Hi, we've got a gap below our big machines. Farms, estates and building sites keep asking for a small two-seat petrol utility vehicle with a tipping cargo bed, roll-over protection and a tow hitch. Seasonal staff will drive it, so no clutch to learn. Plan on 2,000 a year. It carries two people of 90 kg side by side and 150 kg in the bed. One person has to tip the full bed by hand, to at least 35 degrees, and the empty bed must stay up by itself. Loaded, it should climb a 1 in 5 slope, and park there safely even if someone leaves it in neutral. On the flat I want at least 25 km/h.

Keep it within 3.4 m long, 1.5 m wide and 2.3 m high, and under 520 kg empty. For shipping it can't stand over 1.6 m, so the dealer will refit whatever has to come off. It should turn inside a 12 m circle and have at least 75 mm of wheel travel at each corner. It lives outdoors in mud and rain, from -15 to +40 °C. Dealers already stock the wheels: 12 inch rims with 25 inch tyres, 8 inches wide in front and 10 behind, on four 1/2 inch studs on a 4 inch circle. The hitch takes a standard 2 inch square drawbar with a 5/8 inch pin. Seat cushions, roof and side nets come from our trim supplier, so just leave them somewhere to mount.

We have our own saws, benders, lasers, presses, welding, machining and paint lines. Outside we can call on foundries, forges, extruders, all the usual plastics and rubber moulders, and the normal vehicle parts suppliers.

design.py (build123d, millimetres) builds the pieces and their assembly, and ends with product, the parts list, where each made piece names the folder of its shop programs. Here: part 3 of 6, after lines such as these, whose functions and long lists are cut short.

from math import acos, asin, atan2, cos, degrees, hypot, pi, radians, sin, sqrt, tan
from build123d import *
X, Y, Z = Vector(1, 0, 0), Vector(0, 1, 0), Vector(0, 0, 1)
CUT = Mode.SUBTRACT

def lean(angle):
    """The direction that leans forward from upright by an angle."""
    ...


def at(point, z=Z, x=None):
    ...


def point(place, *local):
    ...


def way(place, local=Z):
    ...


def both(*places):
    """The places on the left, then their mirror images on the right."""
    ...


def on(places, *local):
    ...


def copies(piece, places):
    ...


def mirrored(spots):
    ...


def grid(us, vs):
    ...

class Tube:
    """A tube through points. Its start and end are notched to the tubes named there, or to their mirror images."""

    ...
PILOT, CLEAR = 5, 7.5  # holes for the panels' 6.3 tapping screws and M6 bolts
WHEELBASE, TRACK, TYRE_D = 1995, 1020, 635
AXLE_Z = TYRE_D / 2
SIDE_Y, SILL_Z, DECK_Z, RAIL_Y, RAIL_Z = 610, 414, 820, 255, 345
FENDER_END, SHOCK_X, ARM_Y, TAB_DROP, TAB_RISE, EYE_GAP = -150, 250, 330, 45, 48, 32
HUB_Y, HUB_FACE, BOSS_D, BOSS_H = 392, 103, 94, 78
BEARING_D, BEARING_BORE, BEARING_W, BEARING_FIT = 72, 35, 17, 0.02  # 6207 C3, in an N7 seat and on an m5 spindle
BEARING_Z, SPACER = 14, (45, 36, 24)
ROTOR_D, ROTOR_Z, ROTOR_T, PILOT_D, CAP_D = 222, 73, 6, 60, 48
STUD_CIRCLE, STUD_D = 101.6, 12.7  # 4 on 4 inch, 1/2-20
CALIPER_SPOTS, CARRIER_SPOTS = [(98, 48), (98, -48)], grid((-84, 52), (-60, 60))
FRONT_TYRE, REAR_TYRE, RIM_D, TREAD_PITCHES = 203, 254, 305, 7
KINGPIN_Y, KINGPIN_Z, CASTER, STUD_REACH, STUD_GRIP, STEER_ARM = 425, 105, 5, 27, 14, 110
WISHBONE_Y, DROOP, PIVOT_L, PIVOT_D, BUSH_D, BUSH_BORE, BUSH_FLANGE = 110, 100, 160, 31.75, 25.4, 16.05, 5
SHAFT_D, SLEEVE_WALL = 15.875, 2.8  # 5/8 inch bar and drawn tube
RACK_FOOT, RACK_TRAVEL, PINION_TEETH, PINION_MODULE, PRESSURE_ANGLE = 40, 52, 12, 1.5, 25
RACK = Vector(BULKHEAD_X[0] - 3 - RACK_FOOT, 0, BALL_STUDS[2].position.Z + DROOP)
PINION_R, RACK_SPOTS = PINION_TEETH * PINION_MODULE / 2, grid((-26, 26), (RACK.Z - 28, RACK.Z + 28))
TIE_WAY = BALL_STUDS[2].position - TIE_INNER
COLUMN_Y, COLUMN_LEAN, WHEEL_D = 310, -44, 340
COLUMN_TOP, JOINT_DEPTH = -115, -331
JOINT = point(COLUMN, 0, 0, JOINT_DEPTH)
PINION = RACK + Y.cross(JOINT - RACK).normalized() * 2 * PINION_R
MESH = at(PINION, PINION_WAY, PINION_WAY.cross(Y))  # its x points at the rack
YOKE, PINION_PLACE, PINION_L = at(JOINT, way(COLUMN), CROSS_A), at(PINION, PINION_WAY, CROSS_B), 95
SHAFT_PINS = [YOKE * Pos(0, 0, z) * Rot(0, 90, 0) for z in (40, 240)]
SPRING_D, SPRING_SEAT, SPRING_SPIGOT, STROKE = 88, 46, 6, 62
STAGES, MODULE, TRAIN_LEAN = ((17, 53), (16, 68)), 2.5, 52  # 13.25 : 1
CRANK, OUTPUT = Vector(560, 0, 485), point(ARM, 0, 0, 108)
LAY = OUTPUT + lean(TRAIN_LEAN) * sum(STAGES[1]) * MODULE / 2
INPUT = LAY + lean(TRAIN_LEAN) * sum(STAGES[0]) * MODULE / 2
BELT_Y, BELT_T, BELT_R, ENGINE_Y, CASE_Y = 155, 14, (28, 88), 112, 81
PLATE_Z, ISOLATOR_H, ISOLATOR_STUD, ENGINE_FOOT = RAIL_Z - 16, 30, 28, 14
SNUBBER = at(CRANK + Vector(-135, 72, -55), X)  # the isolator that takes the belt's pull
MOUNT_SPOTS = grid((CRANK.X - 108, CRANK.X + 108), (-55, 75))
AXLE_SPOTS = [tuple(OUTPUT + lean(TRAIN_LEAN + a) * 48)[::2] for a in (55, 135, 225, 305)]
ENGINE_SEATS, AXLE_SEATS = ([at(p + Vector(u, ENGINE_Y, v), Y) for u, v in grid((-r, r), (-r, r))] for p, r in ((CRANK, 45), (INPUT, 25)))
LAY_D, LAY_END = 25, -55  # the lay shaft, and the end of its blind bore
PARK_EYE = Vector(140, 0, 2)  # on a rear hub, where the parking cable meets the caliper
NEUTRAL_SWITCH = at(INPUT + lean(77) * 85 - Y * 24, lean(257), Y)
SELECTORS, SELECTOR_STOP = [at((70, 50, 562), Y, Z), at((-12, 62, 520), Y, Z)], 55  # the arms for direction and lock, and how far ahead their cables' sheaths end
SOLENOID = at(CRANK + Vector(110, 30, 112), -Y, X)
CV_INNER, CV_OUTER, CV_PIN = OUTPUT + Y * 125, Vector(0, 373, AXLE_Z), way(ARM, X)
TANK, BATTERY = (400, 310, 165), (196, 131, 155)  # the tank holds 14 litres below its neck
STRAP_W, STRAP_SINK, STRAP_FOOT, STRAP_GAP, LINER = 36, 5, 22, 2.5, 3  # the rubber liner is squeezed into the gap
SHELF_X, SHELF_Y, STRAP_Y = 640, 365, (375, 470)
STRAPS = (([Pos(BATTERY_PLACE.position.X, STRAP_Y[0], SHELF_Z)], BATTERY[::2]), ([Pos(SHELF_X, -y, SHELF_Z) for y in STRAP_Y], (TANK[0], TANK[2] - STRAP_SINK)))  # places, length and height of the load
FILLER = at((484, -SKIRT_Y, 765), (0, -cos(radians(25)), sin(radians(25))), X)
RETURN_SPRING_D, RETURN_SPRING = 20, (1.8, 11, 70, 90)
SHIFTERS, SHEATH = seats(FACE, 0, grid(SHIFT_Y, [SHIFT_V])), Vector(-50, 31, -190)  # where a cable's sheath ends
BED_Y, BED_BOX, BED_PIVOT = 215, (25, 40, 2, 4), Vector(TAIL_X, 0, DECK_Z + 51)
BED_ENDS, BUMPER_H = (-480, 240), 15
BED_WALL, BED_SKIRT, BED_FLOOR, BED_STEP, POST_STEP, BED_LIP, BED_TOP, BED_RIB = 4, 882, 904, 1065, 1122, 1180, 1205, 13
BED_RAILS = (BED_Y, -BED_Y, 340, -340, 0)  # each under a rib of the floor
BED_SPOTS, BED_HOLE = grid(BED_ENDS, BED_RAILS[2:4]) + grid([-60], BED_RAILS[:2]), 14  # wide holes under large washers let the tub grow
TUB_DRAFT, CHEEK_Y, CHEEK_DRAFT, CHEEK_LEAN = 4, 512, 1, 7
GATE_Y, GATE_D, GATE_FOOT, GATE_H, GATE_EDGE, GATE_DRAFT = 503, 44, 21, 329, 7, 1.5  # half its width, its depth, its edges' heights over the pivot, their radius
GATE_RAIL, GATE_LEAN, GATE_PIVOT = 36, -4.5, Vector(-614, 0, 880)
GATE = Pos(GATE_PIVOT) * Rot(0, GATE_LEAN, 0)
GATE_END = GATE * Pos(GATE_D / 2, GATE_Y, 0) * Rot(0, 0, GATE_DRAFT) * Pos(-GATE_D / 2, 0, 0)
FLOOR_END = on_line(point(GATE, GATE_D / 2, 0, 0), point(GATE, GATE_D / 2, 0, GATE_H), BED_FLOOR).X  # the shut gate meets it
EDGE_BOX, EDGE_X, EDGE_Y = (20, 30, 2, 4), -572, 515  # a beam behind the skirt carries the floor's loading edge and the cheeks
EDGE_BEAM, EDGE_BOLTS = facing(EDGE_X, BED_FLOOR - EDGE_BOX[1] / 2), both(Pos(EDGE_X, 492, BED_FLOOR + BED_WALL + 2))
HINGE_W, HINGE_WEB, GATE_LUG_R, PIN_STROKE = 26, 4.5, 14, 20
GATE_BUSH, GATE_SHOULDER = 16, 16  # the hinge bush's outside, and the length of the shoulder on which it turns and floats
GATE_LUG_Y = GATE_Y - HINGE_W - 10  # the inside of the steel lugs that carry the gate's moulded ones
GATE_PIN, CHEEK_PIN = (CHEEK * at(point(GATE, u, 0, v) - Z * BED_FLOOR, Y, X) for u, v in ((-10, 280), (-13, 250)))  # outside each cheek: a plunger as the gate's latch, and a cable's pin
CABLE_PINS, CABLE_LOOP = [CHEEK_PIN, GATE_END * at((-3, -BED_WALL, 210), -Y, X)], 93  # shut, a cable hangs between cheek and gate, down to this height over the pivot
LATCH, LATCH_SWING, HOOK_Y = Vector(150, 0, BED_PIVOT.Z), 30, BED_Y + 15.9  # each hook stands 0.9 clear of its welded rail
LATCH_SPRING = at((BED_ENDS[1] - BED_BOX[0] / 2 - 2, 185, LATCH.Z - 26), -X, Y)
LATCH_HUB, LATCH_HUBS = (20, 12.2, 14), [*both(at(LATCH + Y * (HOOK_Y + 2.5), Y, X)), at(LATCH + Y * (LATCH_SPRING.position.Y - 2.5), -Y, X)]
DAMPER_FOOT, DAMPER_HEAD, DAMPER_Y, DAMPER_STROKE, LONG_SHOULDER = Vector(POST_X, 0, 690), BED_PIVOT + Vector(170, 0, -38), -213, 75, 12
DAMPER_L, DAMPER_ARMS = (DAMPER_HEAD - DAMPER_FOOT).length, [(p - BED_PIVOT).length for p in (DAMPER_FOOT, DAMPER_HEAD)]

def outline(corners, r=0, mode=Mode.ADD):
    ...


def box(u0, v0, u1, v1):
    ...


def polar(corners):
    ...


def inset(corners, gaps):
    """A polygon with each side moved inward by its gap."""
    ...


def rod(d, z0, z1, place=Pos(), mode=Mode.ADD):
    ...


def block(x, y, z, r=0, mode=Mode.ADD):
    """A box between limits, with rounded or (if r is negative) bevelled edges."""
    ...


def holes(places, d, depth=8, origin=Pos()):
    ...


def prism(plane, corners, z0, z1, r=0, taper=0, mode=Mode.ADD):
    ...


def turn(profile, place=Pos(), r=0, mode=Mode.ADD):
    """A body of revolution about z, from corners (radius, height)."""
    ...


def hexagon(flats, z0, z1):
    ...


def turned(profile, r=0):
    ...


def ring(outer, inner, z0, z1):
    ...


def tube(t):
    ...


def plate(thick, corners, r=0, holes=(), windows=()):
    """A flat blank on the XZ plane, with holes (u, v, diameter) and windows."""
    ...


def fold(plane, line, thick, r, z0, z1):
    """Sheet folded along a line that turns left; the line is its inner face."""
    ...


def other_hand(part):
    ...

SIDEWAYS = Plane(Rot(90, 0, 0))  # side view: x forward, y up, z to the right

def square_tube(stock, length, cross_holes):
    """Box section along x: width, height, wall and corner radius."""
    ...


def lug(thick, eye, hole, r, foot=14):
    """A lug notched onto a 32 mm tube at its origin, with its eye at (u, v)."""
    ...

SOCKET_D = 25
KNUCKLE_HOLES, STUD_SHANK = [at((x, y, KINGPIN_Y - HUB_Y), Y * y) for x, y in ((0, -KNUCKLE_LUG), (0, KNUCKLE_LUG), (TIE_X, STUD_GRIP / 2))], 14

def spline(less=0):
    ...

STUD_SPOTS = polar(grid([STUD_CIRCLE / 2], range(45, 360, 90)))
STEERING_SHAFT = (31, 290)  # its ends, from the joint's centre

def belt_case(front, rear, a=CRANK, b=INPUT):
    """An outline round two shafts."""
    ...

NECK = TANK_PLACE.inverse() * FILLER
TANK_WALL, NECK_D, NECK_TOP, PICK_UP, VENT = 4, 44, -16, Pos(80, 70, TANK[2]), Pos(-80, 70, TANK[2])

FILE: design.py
TANK_SEAM, TANK_BOSS = 75, at((-TANK[0] / 2, 82, 75), -X)
TANK_HOLES, SPOUT = [(NECK * Pos(0, 0, NECK_TOP), 34), (PICK_UP, 16), (VENT, 16)], FILLER * Pos(0, 0, NECK_TOP)


def tank_body(wall):
    plan = inset([(*c, 20) for c in box(-TANK[0] / 2, -TANK[1] / 2, TANK[0] / 2, TANK[1] / 2)], wall)
    with BuildPart() as body:
        for plane, reach in ((Plane.XY.offset(TANK_SEAM).reverse(), TANK_SEAM), (Plane.XY.offset(TANK_SEAM), TANK[2] - TANK_SEAM)):  # a groove runs round its waist
            prism(plane, inset(plan, 1.5), 0, 5, taper=-degrees(atan2(1.5, 5)))
            prism(plane, plan, 5, reach - wall)
        chamfer(body.faces().filter_by(Plane.XY).edges(), 9 - 0.55 * wall)
        turn([(0, -8), (31 - wall / 2, -8), (31 - wall / 2, -wall), (27 - 0.4 * wall, 3 - wall), (0, 3 - wall)], TANK_BOSS)
        rod(NECK_D - 2 * wall, -95, NECK_TOP - wall, NECK)
        fillet([e for e in body.edges(Select.NEW) if e.geom_type not in (GeomType.LINE, GeomType.CIRCLE)], 1 + wall)
        half, floor = STRAP_W / 2 + 0.5 + wall * tan(radians(22.5)), TANK[2] - STRAP_SINK - wall
        for y in STRAP_Y:
            groove = [(SHELF_Y - y + u, v) for u, v in mirrored([(half, floor), (half + 12, floor + 12)])]
            for line in (groove, [(u, TANK[2] - v) for u, v in groove]):  # for a strap, and a rib in the floor
                prism(Plane.YZ, line, -TANK[0], TANK[0], mode=CUT)
    return body.part


def make_fuel_tank():
    with BuildPart() as tank:
        add(tank_body(0))
        add(tank_body(TANK_WALL), mode=CUT)
        for place, d in TANK_HOLES:
            holes([place], d, 6)
    return tank.part


def strap(size):
    with BuildPart() as band:
        half, screw = size[0] / 2 + STRAP_GAP, size[0] / 2 + STRAP_FOOT
        fold(SIDEWAYS, mirrored([(screw + 11, 0), (half, 0), (half, size[1] + STRAP_GAP)]), 1.5, 4, -STRAP_W / 2, STRAP_W / 2)
        holes([Pos(s * screw, 0, 1.5) for s in (-1, 1)], CLEAR)
    return band.part


def liner(size):
    with BuildPart() as band:
        half = size[0] / 2 + STRAP_GAP - LINER
        fold(SIDEWAYS, mirrored([(half, 10), (half, size[1] + STRAP_GAP - LINER)]), LINER, 4 - LINER, -STRAP_W / 2, STRAP_W / 2)
    return band.part


def make_tank_strap():
    return strap(STRAPS[1][1])


def make_battery_strap():
    return strap(STRAPS[0][1])


# ---------------------------------------------------------------- bed
BED_L = BED_ENDS[1] - BED_ENDS[0] - BED_BOX[0]
BED_MID = sum(BED_ENDS) / 2
BED_RAIL_HOLES = [(at((x - BED_MID, 0, 0), along), d) for x, along, d in ((BED_PIVOT.X, Y, 16.3), (LATCH.X, Y, 14), (BED_SPOTS[-1][0], Z, 9))]
BED_BEAM_HOLES = [(Pos(y, 0), 9) for y in BED_RAILS[2:4]] + [(Pos(y, 0), PILOT) for y in (RAIL_Y, -RAIL_Y)]
EDGE_BEAM_HOLES = [(Pos(bolt.position.Y, 0), 9) for bolt in EDGE_BOLTS]


def make_bed_rail():
    return square_tube(BED_BOX, BED_L, BED_RAIL_HOLES)


def make_bed_beam():
    return square_tube(BED_BOX, 2 * GATE_LUG_Y, BED_BEAM_HOLES)

def make_edge_beam():
    return square_tube(EDGE_BOX, 2 * EDGE_Y, EDGE_BEAM_HOLES)


def make_gate_lug():
    (x, _, z), r, root = GATE_PIVOT, GATE_LUG_R, BED_ENDS[0] + BED_BOX[0] / 2
    low, high = BED_PIVOT.Z - BED_BOX[1] / 2, BED_FLOOR - BED_RIB - 1
    corners = [(x - r, z + r, r - 1), (x - r, z - r, r - 1), (x + 30, z - r - 6, 30), (root - 60, z - r - 6, 30), (root - 30, low, 10), (root, low, 3), (root, high, 3), (x + 24, high, 20), (x + r, z + r, 10)]
    notch = box(EDGE_X - EDGE_BOX[0] / 2 - 0.1, BED_FLOOR - EDGE_BOX[1], EDGE_X + EDGE_BOX[0] / 2 + 0.1, BED_FLOOR)  # the edge beam lies in it
    return plate(5, corners, holes=[(x, z, 8.4)], windows=[[(*c, 2) for c in notch]])

def make_damper_lug():
    top = BED_PIVOT.Z - BED_BOX[1] / 2 - DAMPER_HEAD.Z
    return plate(10, [(-28, top, 0), (-14, -14, 12), (14, -14, 12), (28, top, 0)], holes=[(0, 0, 8)])


LATCH_PINS = [Pos(point(hub, 0, 0, LATCH_HUB[2] / 2) + Z * LATCH_HUB[0] / 2) for hub in LATCH_HUBS]
LATCH_ROD = Tube((12, 0, 24), LATCH - Y * (HOOK_Y + 19.5), LATCH + Y * 575, LATCH + Vector(110, 575, 0), holes=grid(LATCH_PINS, [4]))
LATCH_HUB_HOLE = LATCH_HUBS[0].inverse() * LATCH_PINS[0]


def make_latch_rod():
    return tube(LATCH_ROD)


def make_latch_hub():
    with BuildPart() as hub:
        add(ring(*LATCH_HUB[:2], 0, LATCH_HUB[2]))
        holes([LATCH_HUB_HOLE], 4, LATCH_HUB[0] + 1)
    return hub.part


def make_latch_hook():
    drop, tail = LATCH.Z - DECK_Z, (BED_FLOOR - LATCH.Z - 6) / sin(radians(LATCH_SWING))
    corners = [(-14, 14, 12), (-14, -22, 6), (6, -30, 6), (6, -drop - 7.5, 3), (-10, -drop - 7.5, 1), (4, -drop - 24, 6), (22, -drop - 18, 10), (22, -12, 8), (tail + 6, -6, 5), (tail + 6, 6, 5.9), (14, 6, 4), (10, 14, 6)]
    return plate(5, corners, holes=[(0, 0, 12.2)])


def make_latch_finger():
    """Its peg takes the spring, and its horn rests under the tub."""
    (seat, _, low), top = LATCH_SPRING.position - LATCH - X * RETURN_SPRING[2], BED_FLOOR - LATCH.Z
    peg = [(seat + u, low + v) for u, v in ((0, -12), (0, -4), (8, -4), (8, 4), (0, 4), (0, 13))]
    return plate(5, [*peg, (13, -6, 3), (13, 13, 10), (-32, 13, 6), (-32, top, 3), (-46, top, 3), (-46, -4, 8), (-12, low - 12, 8)], holes=[(0, 0, 12.2)])


def make_spring_tab():
    return plate(2, box(-14, -13, 14, 38), 5, [(0, 0, PILOT)])


def sloped(x, y, z0, z1, slopes, r=0, mode=Mode.ADD):
    """A box whose sides (rear, front, right, left) lean out by so many degrees."""
    grow = [(z1 - z0) * tan(radians(a)) for a in slopes]
    with BuildSketch(Plane.XY.offset(z0)) as low:
        outline(box(x[0], y[0], x[1], y[1]))
    with BuildSketch(Plane.XY.offset(z1)) as high:
        outline(box(x[0] - grow[0], y[0] - grow[2], x[1] + grow[1], y[1] + grow[3]))
    loft([low.sketch, high.sketch], ruled=True, mode=mode)


SKIRT_LINE = 500
POCKETS, POCKET_Y, POCKET_Z, CORNER_POST = (-520, -140, 228), 566, 1092, (-576, 505, 55)  # stake pockets; the rear posts' place and radius


def tier(corners, z0, z1):
    """A course of the tub's wall, which widens upward from an outline."""
    prism(Plane.XY.offset(z1).reverse(), inset(corners, (z0 - z1) * tan(radians(TUB_DRAFT))), 0, z1 - z0, taper=TUB_DRAFT)


def tub_body(wall):
    """The tub's outside, or with a wall the room in it."""
    side = wall * (1 - tan(radians(TUB_DRAFT)))
    with BuildPart() as body:
        tier(inset([(*c, 60) for c in box(-628, -528, 285, 528)], side), BED_FLOOR + wall, BED_STEP + wall)
        chamfer(body.faces().sort_by(Axis.Z)[0].edges(), 10 - 0.55 * wall)
        tier(inset([(*c, 72) for c in box(-640, -548, 305, 548)], side), BED_STEP + wall, BED_TOP + wall)
        x, y, r = CORNER_POST
        for s in (-1, 1):
            turn([(0, POST_STEP + wall), (r - side, POST_STEP + wall), (r + 4 - side, BED_TOP + wall), (0, BED_TOP + wall)], Pos(x, s * y) * Rot(0, 0, -45 * s))
        for x in POCKETS:
            sloped((x - 42 + side, x + 42 - side), (side - POCKET_Y, POCKET_Y - side), POCKET_Z + wall, BED_TOP + wall, (2, 2, 2, 2))
        add([rib for x in map(sum, grid(POCKETS[::2], (-30, 30))) for rib in corner_rib(x, wall)])
        sloped((-800 if wall else -636, -560), (side - CHEEK_Y, CHEEK_Y - side), BED_FLOOR + wall, BED_TOP + wall, (CHEEK_LEAN, 0, CHEEK_DRAFT, CHEEK_DRAFT))  # gate opening
        if wall:
            sloped((-790, FLOOR_END), (side + 0.5 - CHEEK_Y, CHEEK_Y - side - 0.5), BED_FLOOR, BED_FLOOR + wall, (5, 3, 3, 3))
    return body.part


def tub_rim(wall):
    with BuildPart() as lip:
        prism(Plane.XY, inset([(*c, 90) for c in box(-695, -605, 345, 605)], wall), BED_LIP, BED_TOP - wall, taper=2)
        fillet(lip.faces().sort_by(Axis.Z)[-1].edges(), 7 - wall)
    return lip.part


def corner_rib(x, wall):
    """A hollow rib that runs down from a stake pocket and curls under the floor."""
    with BuildPart() as rib:
        sloped((x - 7 + wall, x + 7 - wall), (-600, 600), BED_SKIRT - 1, POCKET_Z + 6, (1, 1, 0, 0))
        side = [(SKIRT_LINE - 2, BED_SKIRT), (545, BED_SKIRT, 28), (POCKET_Y - 1, POCKET_Z + 1), (SKIRT_LINE - 6, POCKET_Z + 1)]
        prism(Plane.YZ, inset(side, [wall, wall, -wall, wall]), x - 12, x + 12, mode=Mode.INTERSECT)
    return rib.part, other_hand(rib.part)


def tub_moulding():
    with BuildPart() as tub:
        add(tub_rim(0))
        add(tub_rim(BED_WALL), mode=CUT)
        for x in (-458, 182):  # notches for tie-down hooks
            sloped((x - 27, x + 27), (-610, 610), BED_LIP, BED_LIP + 8, (-5, -5, 0, 0), mode=CUT)
        add(tub_body(0))
        add(tub_body(BED_WALL), mode=CUT)
        for x in (-350, -310, -40, 0):  # guides for dividers
            sloped((x - 2, x + 2), (535, 547), BED_STEP + 3, BED_TOP - 6, (-0.55, -0.55, -4, 4))
            sloped((x - 2, x + 2), (-547, -535), BED_STEP + 3, BED_TOP - 6, (-0.55, -0.55, 4, -4))
        for x, y in grid([BED_ENDS], BED_RAILS) + grid([(EDGE_X + 15, BED_ENDS[0])], (-400, -280, -100, 100, 280, 400)):  # floor ribs, staggered so that none cross
            sloped(x, (y - 1.6, y + 1.6), BED_FLOOR - BED_RIB, BED_FLOOR + 1, (1, 1, 1, 1))
        for x in BED_ENDS:
            sloped((x - 1.6, x + 1.6), (-GATE_LUG_Y, GATE_LUG_Y), BED_FLOOR - BED_RIB, BED_FLOOR + 1, (1, 1, 1, 1))
        skirts = [((FLOOR_END + 3, FLOOR_END + 6.2), (5 - GATE_LUG_Y, GATE_LUG_Y - 5)), *[((EDGE_X + 17, POCKETS[-1] + 25), (y - 1.6, y + 1.6)) for y in (-SKIRT_LINE, SKIRT_LINE)]]
        for x, y in skirts:  # they hide the steel frame
            sloped(x, y, BED_SKIRT, BED_FLOOR + 1, (1, 1, 1, 1))
        for x, y in BED_SPOTS:
            turn([(0, 0), (BED_HOLE / 2 + 4.5, 0), (BED_HOLE / 2 + 4.8, BED_RIB + 1), (0, BED_RIB + 1)], Pos(x, y, BED_FLOOR - BED_RIB))
            turn([(0, 0), (BED_HOLE / 2 + 0.3, 0), (BED_HOLE / 2, BED_RIB + BED_WALL), (0, BED_RIB + BED_WALL)], Pos(x, y, BED_FLOOR - BED_RIB), mode=CUT)
    return tub.part


DRAIN, DRAIN_D = Pos(-185, 0, BED_FLOOR + BED_WALL), 9.5
CATCH_D, CABLE_HOLE = 9.5, 11.9  # a cable's pin is tight in the wall, so that only steel turns on steel
TUB_HOLES = grid(both(GATE_PIN), [12.5]) + grid(both(CHEEK_PIN), [CABLE_HOLE]) + grid(on(EDGE_BOLTS, Pos(0, 0, -2)), [BED_HOLE + 2])


def make_tub():
    with BuildPart() as tub:
        add(tub_moulding())
        for place, d in TUB_HOLES:
            holes([place], d)
        holes([DRAIN], DRAIN_D, BED_WALL + BED_RIB)
    return tub.part


GATE_MOULD = GATE * at((GATE_D / 2, 0, 0), -X, Y)  # z runs from the gate's open side to its skin, y down
HINGES = [at((s * (GATE_Y - HINGE_W), 0, GATE_D / 2), X * s, Z * -s) for s in (1, -1)]  # z runs outward from the inner face of a hinge lug, y down
HINGE_EAR = [(-GATE_D / 2, -GATE_FOOT - 8), (GATE_D / 2, -GATE_FOOT - 8), *[(s * GATE_D / 2, GATE_D / 2, GATE_D / 2 - 0.5) for s in (1, -1)]]
GATE_HOLES = grid(on(HINGES, Pos(0, 0, HINGE_WEB)), [GATE_BUSH - 0.1]) + [(GATE_MOULD.inverse() * p, d) for place, d in ((GATE_PIN * Pos(0, 0, -14), CATCH_D), (CABLE_PINS[1], CABLE_HOLE)) for p in both(place)]


def gate_body(wall):
    with BuildPart() as body:
        prism(Plane.XY, inset(box(-GATE_Y, -GATE_H, GATE_Y, -GATE_FOOT), wall), 0, GATE_D - wall, 8 - wall, GATE_DRAFT)
        fillet(body.faces().sort_by(Axis.Z)[-1].edges(), GATE_EDGE - wall)
        rail = prism(Plane.XY, inset(box(1 - GATE_Y, 1 - GATE_H, GATE_Y - 1, 29 - GATE_H), wall), GATE_D - 12, GATE_D + GATE_RAIL - wall, 9 - wall, GATE_DRAFT, Mode.PRIVATE)
        add(rail.chamfer(4 - 0.6 * wall, None, rail.faces().sort_by(Axis.Z)[-1].edges()))
        for s in (-1, 1):  # a pocket over each hinge
            prism(Plane.XY.offset(GATE_D + 1).reverse(), inset(box(s * (GATE_Y - 22), 58, s * (GATE_Y + 20), 96), -wall), 0, 13 + wall, taper=3, mode=CUT)
    return body.part


def hinge_lug(place):
    """A round-ended lug under the gate."""
    a, b = sorted(point(place, 0, 0, z).X for z in (0, HINGE_W - GATE_EDGE / 2))
    with BuildPart() as lug:
        prism(Plane(place), HINGE_EAR, 0, HINGE_W)
        prism(Plane.XY, box(a, -2 * GATE_D, b, GATE_D), 0, GATE_D, taper=GATE_DRAFT, mode=Mode.INTERSECT)
    return lug.part


def hinge_pocket(place):
    """The hollow in a lug's outer side, for the head of its screw."""
    return prism(Plane(place), inset(HINGE_EAR, [7.5, 3.5, 3.5, 3.5]), HINGE_WEB, 70, taper=-1, mode=Mode.PRIVATE)


def gate_moulding():
    with BuildPart() as gate:
        add(gate_body(0))
        add([hinge_lug(place) for place in HINGES])
        add([hinge_pocket(place) for place in HINGES], mode=CUT)
        add(gate_body(BED_WALL), mode=CUT)
        for v in (120, 180, 240):  # ribs
            prism(Plane.XY.offset(GATE_D - 4).reverse(), box(3 - GATE_Y, v - 2, GATE_Y - 3, v + 2), 0, 30, taper=1)
    return gate.part


def make_tailgate():
    with BuildPart() as gate:
        add(gate_moulding())
        for place, d in GATE_HOLES:
            holes([place], d)
    return gate.part


# ---------------------------------------------------------------- bought fasteners
FLATS = {6: 10, 8: 13, 10: 16, 12: 18, 20: 30}


def bolt(d, length):
    with BuildPart() as piece:
        hexagon(FLATS[d], 0, {8: 5.3, 10: 6.4, 12: 7.5, 20: 12.5}[d])
        rod(d, -length, 0)
    return piece.part


def flange_bolt(length):
    with BuildPart() as piece:
        add(bolt(8, length))
        turn([(0, 0), (9, 0), (9, 1.2), (6.5, 2.3), (0, 2.3)])
        hexagon(FLATS[8], 0, 8.1)
    return piece.part


def nut(d, thin=False):
    with BuildPart() as piece:
        high = d / 2 if thin else {6: 5.2, 8: 6.8, 10: 8.4, 12: 10.8, 20: 18}[d]
        hexagon(FLATS[d], 0, high)
        if not thin:
            rod(0.9 * FLATS[d], high, high + 0.3 * d)
        rod(d, 0, 2 * d, mode=CUT)
    return piece.part


def make_panel_screw():
    with BuildPart() as screw:
        turn([(0, -19), (0.65, -19), (3.15, -14), (3.15, 0), (6, 0), (6, 3), (4, 5.2), (0, 5.2)])
    return screw.part


def shoulder_screw(length):
    return turned([(0, -length - 16), (4, -length - 16), (4, -length), (5, -length), (5, 0), (8, 0), (8, 7), (0, 7)])


def make_pedal_pin():
    return turned([(0, -20), (3.97, -20), (3.97, -17.2), (3.8, -17.2), (3.8, -16.3), (3.97, -16.3), (3.97, 0), (7, 0), (7, 3), (0, 3)])


def make_clevis_pin():
    with BuildPart() as pin:
        turn([(0, -50), (7, -50), (7.95, -48), (7.95, 0), (12, 0), (12, 4), (0, 4)])
        rod(2.5, -9, 9, at((0, 0, -40), X), CUT)
    return pin.part


def make_gate_bush():
    return turned([(5.03, -5), (GATE_BUSH / 2, -5), (GATE_BUSH / 2, 0), (11, 0), (11, 3), (5.03, 3)])


CLIP_Z = -8.15


def make_cable_pin():
    return turned([(0, -10), (5.5, -10), (6, -9.5), (6, CLIP_Z), (4.5, CLIP_Z), (4.5, -7), (6, -7), (6, 0), (10, 0), (10, 3), (0, 3)])


def make_gate_cable():
    """Wire rope with a swaged eye at each end, which swivels on its pin."""
    ends = [pin * Rot(0, 0, a) * Pos(0, 0, -7) for pin, a in zip(CABLE_PINS, (45, -90))]
    with BuildPart() as cable:
        with BuildLine():
            FilletPolyline(point(ends[0], 30), point(ends[0], 62), *[point(GATE_END, u, 3, CABLE_LOOP) for u in (30, -3)], point(ends[1], 30), radius=15)
        with BuildSketch(Plane(point(ends[0], 30), z_dir=way(ends[0], X))):
            Circle(1.5)
        sweep()
        for end in ends:
            rod(5.5, 10, 32, end * Rot(0, 90, 0))
            turn(box(6.15, 0.25, 11.5, 2.75), end)
    return cable.part


def make_plunger_body():
    return turned([(4.05, -11), (6, -11), (6, 0), (9.5, 0), (9.5, 28), (4.05, 28)])


def make_plunger_pin():
    return turned([(0, -10 - PIN_STROKE), (3, -10 - PIN_STROKE), (4, -9 - PIN_STROKE), (4, 28), (8, 28), (7, 38), (11, 42), (11, 48, 3), (0, 48)])


def button_screw(length):
    return turned([(0, -length), (3, -length), (3, 0), (6.8, 0), (6.8, 1.2), (5, 1.2), (4.2, 2.4), (2.1, 3.3), (0, 3.3)])


def grommet(hole, bore, panel, lip=4, squeeze=0):
    r, waist = hole / 2, hole / 2 + squeeze
    return turned([(bore / 2, 2.2), (r + 4, 2.2, 1), (r + 4, 0), (waist, 0), (waist, -panel), (r + lip, -panel), (r + lip, -panel - 2.2, min(lip / 2, 1)), (bore / 2, -panel - 2.2)])


def make_wire_clip():
    with BuildPart() as clip:
        with BuildLine():
            FilletPolyline((-16, 0), (34, 0), (34, 16), (11, 4.5), (0, 10.5), (-11, 4.5), (-17, 10), radius=4)
        with BuildSketch(Plane.YZ.offset(-16)):
            Circle(1.2)
        sweep()
    return clip.part


def split_ring(outer, inner, thick, gap):
    with BuildPart() as clip:
        add(ring(outer, inner, 0, thick))
        block((0, outer), (-gap / 2, gap / 2), (0, thick), mode=CUT)
    return clip.part


def spring_pin(d, length):
    with BuildPart() as pin:
        turn([(0.3 * d, 0), (0.4 * d, 0), (d / 2, -0.2 * d), (d / 2, 0.2 * d - length), (0.4 * d, -length), (0.3 * d, -length)])
        block((-0.06 * d, 0.06 * d), (-d / 2, 0), (-length, 0), mode=CUT)
    return pin.part


def make_wheel_stud():
    return turned([(0, -4), (9, -4), (9, 0), (6.52, 0), (6.52, 9), (STUD_D / 2, 9), (STUD_D / 2, 42), (0, 42)])


def make_wheel_nut():
    with BuildPart() as piece:
        hexagon(19, 0, 22)
        rod(STUD_D, 0, 22, mode=CUT)
    return piece.part


# ---------------------------------------------------------------- bought running gear
def make_bushing():
    return turned([(BUSH_BORE / 2, BUSH_FLANGE), (16, BUSH_FLANGE), (16, 0), (BUSH_D / 2 + 0.045, 0), (BUSH_D / 2 + 0.045, -28), (BUSH_BORE / 2, -28)])


def make_bearing_outer():
    w = BEARING_W
    return turned([(24, 0.6), (30, 0.6), (30, 0), (BEARING_D / 2, 0), (BEARING_D / 2, w), (30, w), (30, w - 0.6), (24, w - 0.6)])


def make_dust_cap():
    return turned([(22, 3), (CAP_D / 2 + 0.04, 3), (CAP_D / 2 + 0.04, 15), (27, 15), (27, 18), (24, 19), (24, 37), (21, 40), (0, 40), (0, 38), (20, 38), (22, 36)])


def make_caliper():
    with BuildPart() as caliper:
        block((78, 128), (-30, 30), (-12, ROTOR_Z + 24), 7)
        block((86, 112), (-60, 60), (-12, 0), 4)
        block((70, 113), (-40, 40), (ROTOR_Z - 0.3, ROTOR_Z + ROTOR_T + 0.3), mode=CUT)
        holes([Pos(*s) for s in CALIPER_SPOTS], 11, 13)
    return caliper.part


def make_rear_caliper():  # its boss takes the parking cable
    with BuildPart() as caliper:
        add(make_caliper())
        block((110, PARK_EYE.X), (-9, 9), (PARK_EYE.Z - 6, PARK_EYE.Z + 6))
    return caliper.part


def eye(d, wide, ball=0):
    """A head round y at the origin, with a bore or the seat of a ball."""
    rod(2.5 * d, -wide / 2, wide / 2, Rot(90, 0, 0))
    if ball:
        Sphere(ball + 0.02, mode=CUT)
    else:
        rod(d + 0.1, -wide, wide, Rot(90, 0, 0), CUT)


def rod_end(d, length):
    with BuildPart() as end:
        rod(d, 1.1 * d, length)
        eye(d, 0.85 * d, 0.92 * d)
    return end.part


def ball(d, wide=EYE_GAP):
    with BuildPart() as piece:
        Sphere(0.92 * d)
        rod(1.25 * d, -wide / 2, wide / 2)
        rod(d + 0.05, -20, 20, mode=CUT)
    return piece.part


def make_ball_stud():
    with BuildPart() as stud:
        Sphere(11)
        rod(12, -STUD_REACH - STUD_GRIP - 15.5, 0)
        hexagon(19, -STUD_REACH, -20)
        rod(STUD_SHANK - 0.03, 1 - STUD_REACH - STUD_GRIP, -STUD_REACH)
    return stud.part


def make_ball_socket():
    with BuildPart() as socket:
        turn([(0, -6), (17, -6), (19, -3), (19, 12.5), (SOCKET_D / 2 + 0.04, 12.5), (SOCKET_D / 2 + 0.04, 23.5), (11, 24), (0, 24)])
        add(ring(30, 23.9, 20.5, 21.8), mode=CUT)
        Sphere(11.02, mode=CUT)
    return socket.part


def shock_rod(spring, ball):
    with BuildPart() as piece:
        rod(14, 12, SPRING_SEAT + STROKE + 50)
        turn([(0, 24), (10, 24), (45, SPRING_SEAT - 6), (45, SPRING_SEAT), (0, SPRING_SEAT)])
        add(ring(SPRING_D - 2 * spring[0] - 1, 46, SPRING_SEAT, SPRING_SEAT + SPRING_SPIGOT))
        eye(12, 14 if ball else EYE_GAP - 1, ball)
    return piece.part


def shock_body(eyes, spring, ball):
    """Its origin is the upper eye."""
    foot = SPRING_SEAT - (eyes[1] - eyes[0]).length
    with BuildPart() as piece:
        collar = foot + spring[2]
        turn([(0, -12), (7, -12), (7, -22), (23, -36), (23, collar - 25), (21, collar - 27), (21, foot + STROKE), (7.05, foot + STROKE), (7.05, foot + 2 * STROKE + 55), (0, foot + 2 * STROKE + 55)])
        eye(12, 14 if ball else EYE_GAP - 1, ball)
    return piece.part


def preload_ring(spring):
    spigot = SPRING_D / 2 - spring[0] - 0.5
    return turned([(23, -SPRING_SPIGOT), (spigot, -SPRING_SPIGOT), (spigot, 0), (46, 0), (46, 12), (23, 12)])


def make_damper_body():
    with BuildPart() as body:
        gland = DAMPER_L - 120
        turn([(0, 10), (5, 10), (5, 16), (11, 26), (11, gland + 12), (5.05, gland + 12), (5.05, gland), (9, gland), (9, gland - DAMPER_STROKE - 14), (0, gland - DAMPER_STROKE - 14)])
        eye(10, LONG_SHOULDER - 1)
    return body.part


def make_damper_rod():
    """Its origin is its eye; the piston meets the gland at the end of the stroke."""
    with BuildPart() as piece:
        piston = -120 - DAMPER_STROKE
        turn([(0, -10), (5, -10), (5, piston), (8.95, piston), (8.95, piston - 10), (0, piston - 10)])
        eye(10, LONG_SHOULDER - 1)
    return piece.part


def bellows(z0, z1, r0, r1, folds=5):
    steps = 2 * folds
    return [(r0 + (r1 - r0) * k / steps - 4 * (k % 2), z0 + (z1 - z0) * k / steps) for k in range(steps + 1)]

CV_L = (CV_OUTER - CV_INNER).length


def make_cv_bar():
    with BuildPart() as bar:
        boot = [(8, 0), (8, 37), (14, 37), (28, 29), (36.5, 12), (36.5, 0), (39, 0), *bellows(14, 100, 39, 15)]
        end = [*boot, (11, 104)]
        turn([(0, 0), *end, *[(r, CV_L - z) for r, z in end[::-1]], (0, CV_L)])
        for z in (0, CV_L):
            with Locations((0, 0, z)):
                Sphere(15)
            rod(8.05, -16, 16, Pos(0, 0, z) * Rot(90, 0, 0), CUT)
    return bar.part


def make_cv_cage():
    with BuildPart() as cage:
        add(ring(45, 30.1, -5, 5))
        for a in (0, 180):
            rod(8, 20, 29.5, Rot(0, 90 + a, 0))
            rod(8, 6, 18, Rot(90 + a, 0, 0))
    return cage.part


def cv_cup(place):
    with BuildPart() as cup:
        turn([(0, 30), (20, 30), (30, 18), (30, -9), (23.2, -9), (23.2, 14), (12, 24), (0, 24)])
        rod(8.05, -31, 31, Rot(0, 90, 0), CUT)
    add(place * cup.part)


def make_cv_inner():
    with BuildPart() as joint:
        cv_cup(Rot(180, 0, 0))
        rod(28, -36, -28)
        prism(Plane.XY, spline(0.05), -105, -36)
    return joint.part

def make_cv_outer():
    with BuildPart() as joint:
        cv_cup(Pos(0, 0, CV_OUTER.Y - HUB_Y))
        rod(45, 0, BEARING_Z)
        prism(Plane.XY, spline(0.05), BEARING_Z, HUB_FACE - 2)
        rod(20, HUB_FACE - 2, HUB_FACE + 29)
    return joint.part


WHEEL_MID = TRACK / 2 - HUB_Y - HUB_FACE  # offset of the rim from the hub's face
SPOKES, SPOKE_WINDOW = 5, [(56, -20, 10), (122, -65, 14), (140, -25, 100), (140, 25, 100), (122, 65, 14), (56, 20, 10)]
STUD_BOSS = 36  # round each stud's hole, so that its nut has a whole seat


def rim(wide, first_spoke):
    """Five flared, bevelled spokes in a deep dish, with the centre cap that covers the hub."""
    a, b, r, bore = WHEEL_MID - wide / 2, WHEEL_MID + wide / 2, RIM_D / 2, PILOT_D / 2 + 0.2
    with BuildPart() as wheel:
        turn([(bore, 0), (62, 0), (149, b - 42), (149, b - 12), (42, 19), (bore, 19)], Rot(0, 0, first_spoke))
        for k in range(SPOKES):
            prism(Plane.XY.rotated((0, 0, first_spoke + 360 * (k + 0.5) / SPOKES)), SPOKE_WINDOW, -1, b, mode=CUT)
        dish = max(wheel.faces().filter_by(GeomType.CONE), key=lambda f: f.bounding_box().max.Z)
        chamfer([e for w in dish.inner_wires() for e in w.edges()], 5)
        turn([(r - 5, a + 3), (r + 15, a), (r + 15, a + 8), (r, a + 8), (r, b - 8), (r + 15, b - 8), (r + 15, b - 2), (r + 12, b), (r + 4, b), (r - 2, b - 5), (r - 8, b - 16), (r - 9, b - 60), (r - 15, b - 72), (r - 15, b - 92), (r - 5, b - 104)])
        for x, y in STUD_SPOTS:
            rod(STUD_BOSS, 0, 19, Pos(x, y))
            turn([(0, 0), (6.75, 0), (6.75, 12), (14, 12), (14, 60), (0, 60)], Pos(x, y), mode=CUT)
        turn([(25, 19), (36.5, 19), (36.5, 44), (33, 49), (32, 56), (28, 60), (25, 60), (24, 58), (0, 58), (0, 43), (25, 43)])  # its step shuts the dust cap in
    return wheel.part


# Tread blocks: degrees round the tyre, and per cent of the way from the crown to the rim guard
FORK_LUG = [(-12.5, 100), (12.5, 100), (15.5, 62), (18, 42), (10, 42), (6, 62), (0, 87), (-5.5, 62), (-11.5, 27), (-16.5, 20), (-18.5, 38), (-15, 62)]
FORK_HOLLOW = [(-10, 96), (10, 96), (12, 70), (7.5, 70), (2.5, 91), (-2.5, 91), (-7, 70), (-12, 70)]
VEE_LUG = [(17.5, 97), (22.5, 97), (25.5, 73), (28.5, 97), (33.5, 97), (30, 75), (28, 47), (23, 47), (21, 75)]
CROWN_LUGS = [(11, 44), (17, 46), (21, 14), (21, -9), (16, -9), (12, 28)], [(-4, 50), (5, 50), (9.5, 2), (6, -22), (2, -17), (0, 6), (-5.5, 26)]
TREAD_SHIFT = 48.5  # the other side has the same blocks, turned over


def tyre(wide, rim_wide):
    half, bead, r = wide / 2, rim_wide / 2 - 8, RIM_D / 2
    side = [(r, bead), (r + 17, bead), (r + 24, half - 8), (250, half - 8), (270, half - 16), (285, half - 33), (AXLE_Z - 21, half - 62)]
    tops = [(192, half - 4), (235, half), (265, half - 3), (290, half - 18), (307, half - 50), (315, half - 85), (AXLE_Z, 0)]
    across_tread = Wire.make_polygon([(x, 0, z) for x, z in tops[::-1]], close=False)

    def lug(corners, tilt, mode=Mode.ADD):
        plane = Plane(across_tread @ (tilt / 75), x_dir=Y, z_dir=lean(90 - tilt))
        points = [across_tread @ (abs(u) / 104) for _, u in corners]
        spots = [plane.to_local_coords(Vector(p.X, 0, p.Z if u > 0 else -p.Z).rotate(Axis.Z, a)) for p, (a, u) in zip(points, corners)]
        prism(plane, [(p.X, p.Y) for p in spots], -85, 20, mode=mode)

    with BuildSketch(Plane.XZ.rotated((0, 0, -60))) as section:
        outline([*tops, *[(x, -z) for x, z in tops[-2:2:-1]], (280, 0), (260, half - 45), (192, half - 20)])
    with BuildPart() as pitch:
        lug(FORK_LUG, 45)
        lug(FORK_HOLLOW, 70, CUT)
        lug(VEE_LUG, 45)
        for corners in CROWN_LUGS:
            lug(corners, 0)
        revolve(section.sketch, Axis.Z, 120, mode=Mode.INTERSECT)
    with BuildPart() as piece:
        turn([*side, (AXLE_Z - 19, 0), *[(x, -z) for x, z in side[::-1]]])
        steps = [(over, 360 * k / TREAD_PITCHES + shift) for over, shift in ((0, 0), (180, TREAD_SHIFT)) for k in range(TREAD_PITCHES)]
        add([block.rotate(Axis.X, over).rotate(Axis.Z, along, True) for over, along in steps for block in pitch.solids()])
    return piece.part


# ---------------------------------------------------------------- bought drive
ALONG_Y = at((0, 0, 0), Y, X)


def gear_place(centre):
    return at(centre, Y, -lean(TRAIN_LEAN))


def gear(teeth, module, z0, z1, place=Pos()):
    """Involute teeth, with one on the x axis."""
    r = teeth * module / 2
    base = r * cos(radians(PRESSURE_ANGLE))

    def involute(radius):
        angle = acos(min(base / radius, 1))
        return degrees(tan(angle) - angle)
    flank = [(x, 86 / teeth + involute(r) - involute(x)) for x in (r + k * module for k in (-1.25, -0.5, 0, 0.5, 1))]
    tooth = [(x, -a) for x, a in flank] + flank[::-1]
    prism(Plane(place), polar([(x, a + 360 * k / teeth) for k in range(teeth) for x, a in tooth]), z0, z1)


def keyway(d):
    return box(-3.05, 0, 3.05, d / 2 + 2.8)


def shaft(d, keys, y0, y1):
    """A shaft along z with keys and a tapped outer end."""
    rod(d, y0, y1)
    for a, b in keys:
        block((-3, 3), (-d / 2 - 2.5, 0), (a, b))
    rod(10, y1 - 28, y1, mode=CUT)


AIR_BOX = [(60, 128, 2, 0), (128, 139, -3, 0), (139, 163, 0, 0), (163, 174, -4, 0), (174, 276, 0, 0), (276, 286, 0, 45)]  # the air cleaner's courses: heights, set-back, draft


def make_engine():  # with its own solenoid, ignition, charger and fuel pump
    with BuildPart() as engine:
        foot = PLATE_Z + ISOLATOR_H - CRANK.Z
        block((-85, 85), (-90, ENGINE_Y), (foot + 5, 95), -10)
        block((-125, 125), (-72, 95), (foot, foot + ENGINE_FOOT))
        turn([(0, -90), (125, -90), (125, -158), (121, -168), (112, -172), (109, -192), (103, -199), (48, -199), (46, -204), (0, -204)], ALONG_Y)  # fan housing
        barrel = at((0, 10, 0), lean(-65), Y)
        rod(90, 70, 215, barrel)
        with Locations([barrel * Pos(0, 0, z) for z in range(135, 215, 16)]):  # fins
            Box(130, 116, 6)
        prism(Plane(barrel), box(-60, -52, 60, 52), 212, 272, 12)  # head, valve cover and its screws, oil cap
        prism(Plane(barrel), box(-30, -34, 58, 48), 272, 277, 14)
        prism(Plane(barrel), box(-24, -24, 52, 38), 277, 300, 14, 8)
        for u, v in grid([14], (-29, 43)):
            prism(Plane(barrel * Pos(u, v)), polar(grid([5], range(0, 360, 60))), 277, 284)
        turn([(0, 300), (22, 300), (21, 309), (13, 309), (12, 306), (0, 306)], barrel * Pos(20, 7))
        block((-265, -105), (-30, 105), (175, 300), -9)  # silencer
        rod(36, 110, 180, Pos(-200, 50))
        turn(box(12, 0, 14, 70), at((-260, 60, 215), -X))  # tail pipe
        rod(50, ISOLATOR_H, 65, Pos(-CRANK) * SNUBBER)
        rod(10, ISOLATOR_H, ISOLATOR_H + 33, Pos(-CRANK) * SNUBBER, CUT)
        for z0, z1, less, draft in AIR_BOX:
            prism(Plane.XY, inset([(*c, 38) for c in box(-335, -186, -205, -76)], less), z0, z1, taper=draft)
        for x in (-312, -262):  # the air cleaner's grommets
            turn([(0, -16), (16, -16), (15, 5), (8, 5), (7, 1), (0, 1)], at((x, -184, 106), -Y))
        block((-341, -330), (-130, -106), (132, 176), -2)  # the clip of its lid
        rod(44, -110, -30, Pos(-230, 0, 105) * ALONG_Y)
        rod(70, -60, 85, Pos(88, 0, 70) * ALONG_Y)  # starter
        rod(40, 0, 80, Pos(-CRANK) * SOLENOID)
        rod(25.5, 20, ENGINE_Y, ALONG_Y, CUT)
        holes([Pos(x - CRANK.X, y, foot + ENGINE_FOOT) for x, y in MOUNT_SPOTS], 11, ENGINE_FOOT)
        holes(ENGINE_SEATS, 6, 18, Pos(CRANK))
    screen = [Solid.make_box(7, 4, 7, Plane((x - 3.5, -199, z - 3.5))) for x, z in grid(*[range(-95, 96, 10)] * 2) if 53 < hypot(x, z) < 98]  # the mesh over the fan
    return engine.part - screen


HUB_ENDS = (BELT_Y - 31, BELT_Y + 37)


def make_crankshaft():  # 1 inch keyed
    with BuildPart() as crank:
        rod(32, ENGINE_Y + 0.2, HUB_ENDS[0])
        shaft(25.4, [(HUB_ENDS[0] + 4, HUB_ENDS[1] - 6)], 20.2, HUB_ENDS[1] - 1)
    return crank.part


SELECTOR_CASE = [(-104, 450), (-107, 535), (-34, 573), (20, 584), (46, 631), (108, 631), (140, 560)]


def selector_spindle(play):
    return turned([(0, 1), (6 + play, 1), (6 + play, play - 10), (9 + play, play - 10), (9 + play, -16 - play), (0, -16 - play)])


def make_transaxle():
    with BuildPart() as boss:  # a case screw in its boss
        turn([(0, -26), (10, -26), (10, 26), (4.5, 26), (4.5, 38), (0, 38)])
        hexagon(13, -33, -26)
    with BuildPart() as case:
        prism(SIDEWAYS, belt_case(62, 97, INPUT, OUTPUT), -45, 45)
        chamfer(case.faces().filter_by(Plane.XZ).edges(), 9)
        prism(SIDEWAYS, belt_case(70, 105, INPUT, OUTPUT), -8, 8)
        prism(SIDEWAYS, SELECTOR_CASE, -8, 8, 8)
        prism(SIDEWAYS, inset(SELECTOR_CASE, 9), -22, 22, 6)
        screws = [centre + lean(a) * r for centre, r, angles in ((OUTPUT, 103, range(-186, -77, 36)), (INPUT, 68, (10, 52, 102))) for a in angles]
        add(copies(boss.part, [Pos(p) * ALONG_Y for p in screws + [(x, 0, z) for x, z in inset(SELECTOR_CASE, 5)[1:6]]]))
        turn([(0, -CASE_Y), (62, -CASE_Y), (62, -58), (70, -54), (70, 54), (62, 58), (62, CASE_Y), (0, CASE_Y)], Pos(OUTPUT) * ALONG_Y)
        for a in range(20, 360, 40):  # ribs
            prism(Plane(OUTPUT, x_dir=Y, z_dir=lean(TRAIN_LEAN + a - 90)), mirrored([(78, 58), (34, 96)]), -3, 3)
        for a in (-105, -75, -45):
            prism(Plane(LAY, x_dir=Y, z_dir=lean(a + 90)), [(-59, 22), (-35, 22), (-35, 74), (-40, 74)], -2.5, 2.5)
        turn([(0, -55), (22, -55), (22, -51), (32, -51), (34, -44), (46, 0), (46, ENGINE_Y), (0, ENGINE_Y)], Pos(INPUT) * ALONG_Y)
        turn([(0, -58), (13, -58), (15, -52), (23, -52), (25, -46), (33, -46), (35, -22), (35, 22), (0, 22)], Pos(67, 0, 593) * ALONG_Y)  # the shift drum's stepped cap
        rod(48, LAY_END - 5, 0, Pos(LAY) * ALONG_Y)
        rod(22, 0, 28, NEUTRAL_SWITCH)
        for place in SELECTORS:  # a tower for each arm, and a lug for its cable's sheath
            rod(26, -place.position.Y, 0, place)
            prism(Plane(place), box(-10, SELECTOR_STOP - 4, 10 - SHEATH.X, SELECTOR_STOP + 4), 15 - place.position.Y, 20)
        prism(SIDEWAYS, belt_case(56, 91, INPUT, OUTPUT), -32, 32, mode=CUT)
        for place in SELECTORS:
            add(place * selector_spindle(0.1), mode=CUT)
            holes([place * at((-SHEATH.X, SELECTOR_STOP + 4, 12), Y)], 8.4, 9)
        for centre, d, y0, y1 in ((INPUT, 20.1, -40, ENGINE_Y), (LAY, LAY_D + 0.1, LAY_END, 40), (OUTPUT, 40.1, -CASE_Y, CASE_Y)):
            rod(d, y0, y1, gear_place(centre), CUT)
        holes(both(*[at((x, CASE_Y, z), Y) for x, z in AXLE_SPOTS]), 10, 24)
        holes(AXLE_SEATS, 6, 18)
    return case.part


def make_selector_arm():
    with BuildPart() as arm:
        add(selector_spindle(0))
        prism(Plane.XY, [(-12, -12, 10), (8 - SHEATH.X, -8, 7), (8 - SHEATH.X, 8, 7), (-12, 12, 10)], 0.2, 4.2)
        rod(6, 0, 5, Pos(-SHEATH.X, 0), CUT)
    return arm.part


def make_input_shaft():
    with BuildPart() as piece:
        rod(28, ENGINE_Y + 0.2, HUB_ENDS[0])
        shaft(20, [(HUB_ENDS[0] + 4, HUB_ENDS[1] - 6)], -39.8, HUB_ENDS[1] - 1)
        gear(STAGES[0][0], MODULE, 6, 31.8, (Pos(INPUT) * ALONG_Y).inverse() * gear_place(INPUT))
    return piece.part


def make_lay_shaft():
    with BuildPart() as piece:
        rod(LAY_D - 0.03, LAY_END + 0.2, 39.8)
        gear(STAGES[0][1], MODULE, 6, 30)
        gear(STAGES[1][0], MODULE, -30, 6)
    return piece.part


def make_differential():
    with BuildPart() as piece:
        rod(40, -CASE_Y, CASE_Y)
        rod(60, -31.8, -26)
        rod(44, 0, 31.8)
        gear(STAGES[1][1], MODULE, -28, 2, at(OUTPUT, Y, CV_PIN).inverse() * gear_place(OUTPUT) * Rot(0, 0, 180 / STAGES[1][1]))
        prism(Plane.XY, spline(), -CASE_Y, CASE_Y, mode=CUT)
    return piece.part


def belt_half(depth):
    return 11.75 + depth * tan(radians(13))


def pulley(d, outside, seat, floor):
    with BuildPart() as piece:
        a, b = (y - BELT_Y for y in HUB_ENDS)
        lip, root = belt_half(outside - seat), belt_half(floor - seat)
        turn([(d / 2 + 0.02, a), (30, a), (outside, -lip - 3), (outside, -lip), (floor, -root), (floor, root), (outside, lip), (outside, lip + 5), (55, b, 10), (d / 2 + 0.02, b)])
        prism(Plane.XY, [(u, -v) for u, v in keyway(d)], a, b, mode=CUT)
    return piece.part


def make_belt():
    with BuildPart() as belt:
        slope = degrees(asin((BELT_R[1] - BELT_R[0]) / (CRANK - INPUT).length))
        along = (CRANK - INPUT).normalized()
        up, down = (along.rotate(Axis.Y, s * (slope - 90)) for s in (1, -1))
        with BuildLine() as line:
            ThreePointArc(*[CRANK + v * BELT_R[0] for v in (up, along, down)])
            Line(CRANK + down * BELT_R[0], INPUT + down * BELT_R[1])
            ThreePointArc(*[INPUT + v * BELT_R[1] for v in (down, -along, up)])
            Line(INPUT + up * BELT_R[1], CRANK + up * BELT_R[0])
        with BuildSketch(Plane(CRANK + up * BELT_R[0], x_dir=Y, z_dir=Y.cross(up))):
            outline(mirrored([(belt_half(0), 0), (belt_half(BELT_T), BELT_T)]))
        sweep(path=line.wire())
    return belt.part


def make_isolator():
    half = [(0, -ISOLATOR_STUD), (5, -ISOLATOR_STUD), (5, 0), (25, 0)]
    return turned(half + [(r, ISOLATOR_H - z) for r, z in half[::-1]])


def make_bumper():
    return turned([(3.4, 0), (19, 0), (17, BUMPER_H, 3), (8, BUMPER_H), (8, 5), (3.4, 5)])


CAP_THREAD = (38, 50)


def make_filler_spout():
    pilot = TANK_HOLES[0][1] / 2 - 0.1
    return turned([(14, -TANK_WALL), (pilot, -TANK_WALL), (pilot, 0), (NECK_D / 2, 0), (NECK_D / 2, 4), (21, 4), (21, CAP_THREAD[1]), (17, CAP_THREAD[1]), (14, 10)])


def make_fuel_cap():
    with BuildPart() as cap:
        turn([(21, CAP_THREAD[0]), (32, CAP_THREAD[0]), (32, 56, 3), (24, 58), (23, 55), (0, 55), (0, CAP_THREAD[1]), (21, CAP_THREAD[1])])
        for x, y in polar(grid([36], range(0, 360, 45))):  # grip
            rod(14, CAP_THREAD[0] + 4, 60, Pos(x, y), CUT)
    return cap.part


def make_vent_valve():
    barb = -TANK_WALL - 2.3
    return turned([(0, barb - 18), (4.5, barb - 18), (5.8, barb), (5, barb), (5, 2.2), (11, 2.2), (11, 11, 3), (0, 11)])


def make_main_fuse():
    with BuildPart() as fuse:
        block((-70, 13), (-13, 13), (2, 20), 3)  # it covers the post
        rod(16, 0, 16, mode=CUT)
    return fuse.part


def make_battery():
    with BuildPart() as battery:
        block(*[(-size / 2, size / 2) for size in BATTERY[:2]], (0, BATTERY[2]), 14)
        for x in (-70, 70):
            rod(16, BATTERY[2] - 2, BATTERY[2] + 16, Pos(x, 45))
    return battery.part


# ---------------------------------------------------------------- bought steering and controls
def make_rack_housing():
    with BuildPart() as housing:
        pinion, half = Pos(-RACK) * PINION_PLACE, WISHBONE_Y - 20 - RACK_TRAVEL
        block((-22, RACK_FOOT), (-half, half), (-40, 40), 4)
        rod(32, -14, 62, pinion)
        rod(22.1, -60, 60, ALONG_Y, CUT)
        turn([(0, -20.2), (6.05, -20.2), (6.05, -12.2), (11, -12.2), (11, 12.2), (8.05, 12.2), (8.05, 63), (0, 63)], pinion, mode=CUT)
        holes([at((RACK_FOOT, y, z - RACK.Z), X) for y, z in RACK_SPOTS], 8, 17)
    return housing.part


def make_rack():
    with BuildPart() as rack:
        end = [(11, WISHBONE_Y - 20), (14, WISHBONE_Y - 20), (14, WISHBONE_Y + 4), (0, WISHBONE_Y + 4)]
        turn([(r, -z) for r, z in end[::-1]] + end)
        with Locations((0, 0, WISHBONE_Y), (0, 0, -WISHBONE_Y)):
            Sphere(10.03, mode=CUT)
        pitch, slope = pi * PINION_MODULE, tan(radians(PRESSURE_ANGLE))
        flank = [(PINION_R + h, pitch / 4 - h * slope) for h in (-PINION_MODULE, 1.25 * PINION_MODULE)]
        gaps = [(x, k * pitch + y) for k in range(-12, 13) for x, y in [(x, -y) for x, y in flank] + flank[::-1]]
        prism(Plane((Pos(RACK) * ALONG_Y).inverse() * MESH), [(0, gaps[0][1]), *gaps, (0, gaps[-1][1])], -50, 50, mode=CUT)
    return rack.part


PINION_PIN = PINION_PLACE * Pos(0, 0, PINION_L - 11) * Rot(90, 0, 0)


def make_pinion():
    with BuildPart() as pinion:
        turn([(0, -20), (6, -20), (6, 12), (8, 12), (8, PINION_L), (0, PINION_L)])
        gear(PINION_TEETH, PINION_MODULE, -12, 12, PINION_PLACE.inverse() * MESH)
        rod(6, -10, 10, PINION_PLACE.inverse() * PINION_PIN, CUT)
    return pinion.part


def make_tie_rod():
    with BuildPart() as piece:
        Sphere(10)
        turn([(0, 0), (5, 0), (5, 24), *bellows(24, 140, 21, 12, 8), (8, 142), (8, TIE_WAY.length - 22), (5, TIE_WAY.length - 12), (0, TIE_WAY.length - 12)], Rot(0, 90, 0))
        turn([(0, -6), (16, -6), (16, 14, 5), (0, 14)], Pos(TIE_WAY.length, 0))
        with Locations((TIE_WAY.length, 0)):
            Sphere(11.02, mode=CUT)
    return piece.part


def fork(place):
    """The ears of a universal joint, with their pins' holes along x."""
    with BuildPart() as ears:
        prism(Plane.YZ, [(-9, -9, 8.9), (9, -9, 8.9), (9, 34), (-9, 34)], -20, 20)
        block((-14, 14), (-10, 10), (-10, 28), mode=CUT)
        rod(10.05, -21, 21, Rot(0, 90, 0), CUT)
    add(place * ears.part)


def make_upper_yoke():
    with BuildPart() as yoke:
        fork(Pos())
        rod(30, 28, COLUMN_TOP - PIVOT_L - BUSH_FLANGE - JOINT_DEPTH - 0.3)
        rod(SHAFT_D + 0.05, STEERING_SHAFT[0], 60, mode=CUT)
        rod(6, -20, 20, YOKE.inverse() * SHAFT_PINS[0], CUT)
    return yoke.part


def make_cross():
    with BuildPart() as cross:
        Sphere(11)
        rod(10, -20, 20, Rot(0, 90, 0))
        rod(10, -20, 20, Rot(90, 0, 0))
    return cross.part


LOWER_JOINT, SLIP, SLIP_FLATS = PINION_L + 32, (230, 330), 16  # along the pinion; the lower joint runs straight, and with the slip takes up the frame's errors


def make_lower_yoke():
    with BuildPart() as yoke:
        fork(Pos(0, 0, LOWER_JOINT) * Rot(0, 0, 90) * Rot(180, 0, 0))
        rod(30, PINION_L - 25, LOWER_JOINT - 28)
        rod(16.06, PINION_L - 25, PINION_L, mode=CUT)
        rod(6, -20, 20, PINION_PLACE.inverse() * PINION_PIN, CUT)
    return yoke.part


def make_slip_tube():
    with BuildPart() as piece:
        fork(Pos(0, 0, LOWER_JOINT))
        rod(22, LOWER_JOINT + 30, SLIP[1])
        prism(Plane.XY, polar(grid([(SLIP_FLATS + 0.06) / 2 / cos(pi / 6)], range(0, 360, 60))), SLIP[0] - 30, SLIP[1], mode=CUT)
    return piece.part


def make_lower_shaft():
    with BuildPart() as piece:
        length = (JOINT - PINION).length
        fork(Pos(0, 0, length) * Rot(180, 0, 0))
        hexagon(SLIP_FLATS, SLIP[0], SLIP[1] + 30)
        rod(19, SLIP[1] + 30, length - 30)
    return piece.part


PAD = (58, 44)  # half axes of the oval pad

SIDE_SPOKE = [(20, -2, -26, 42, 17), (70, 0, -22, 35, 15), (120, 1, -12, 24, 11), (WHEEL_D / 2 - 3, 2, -1, 24, 10)]  # radius, offset, height, half width, half depth
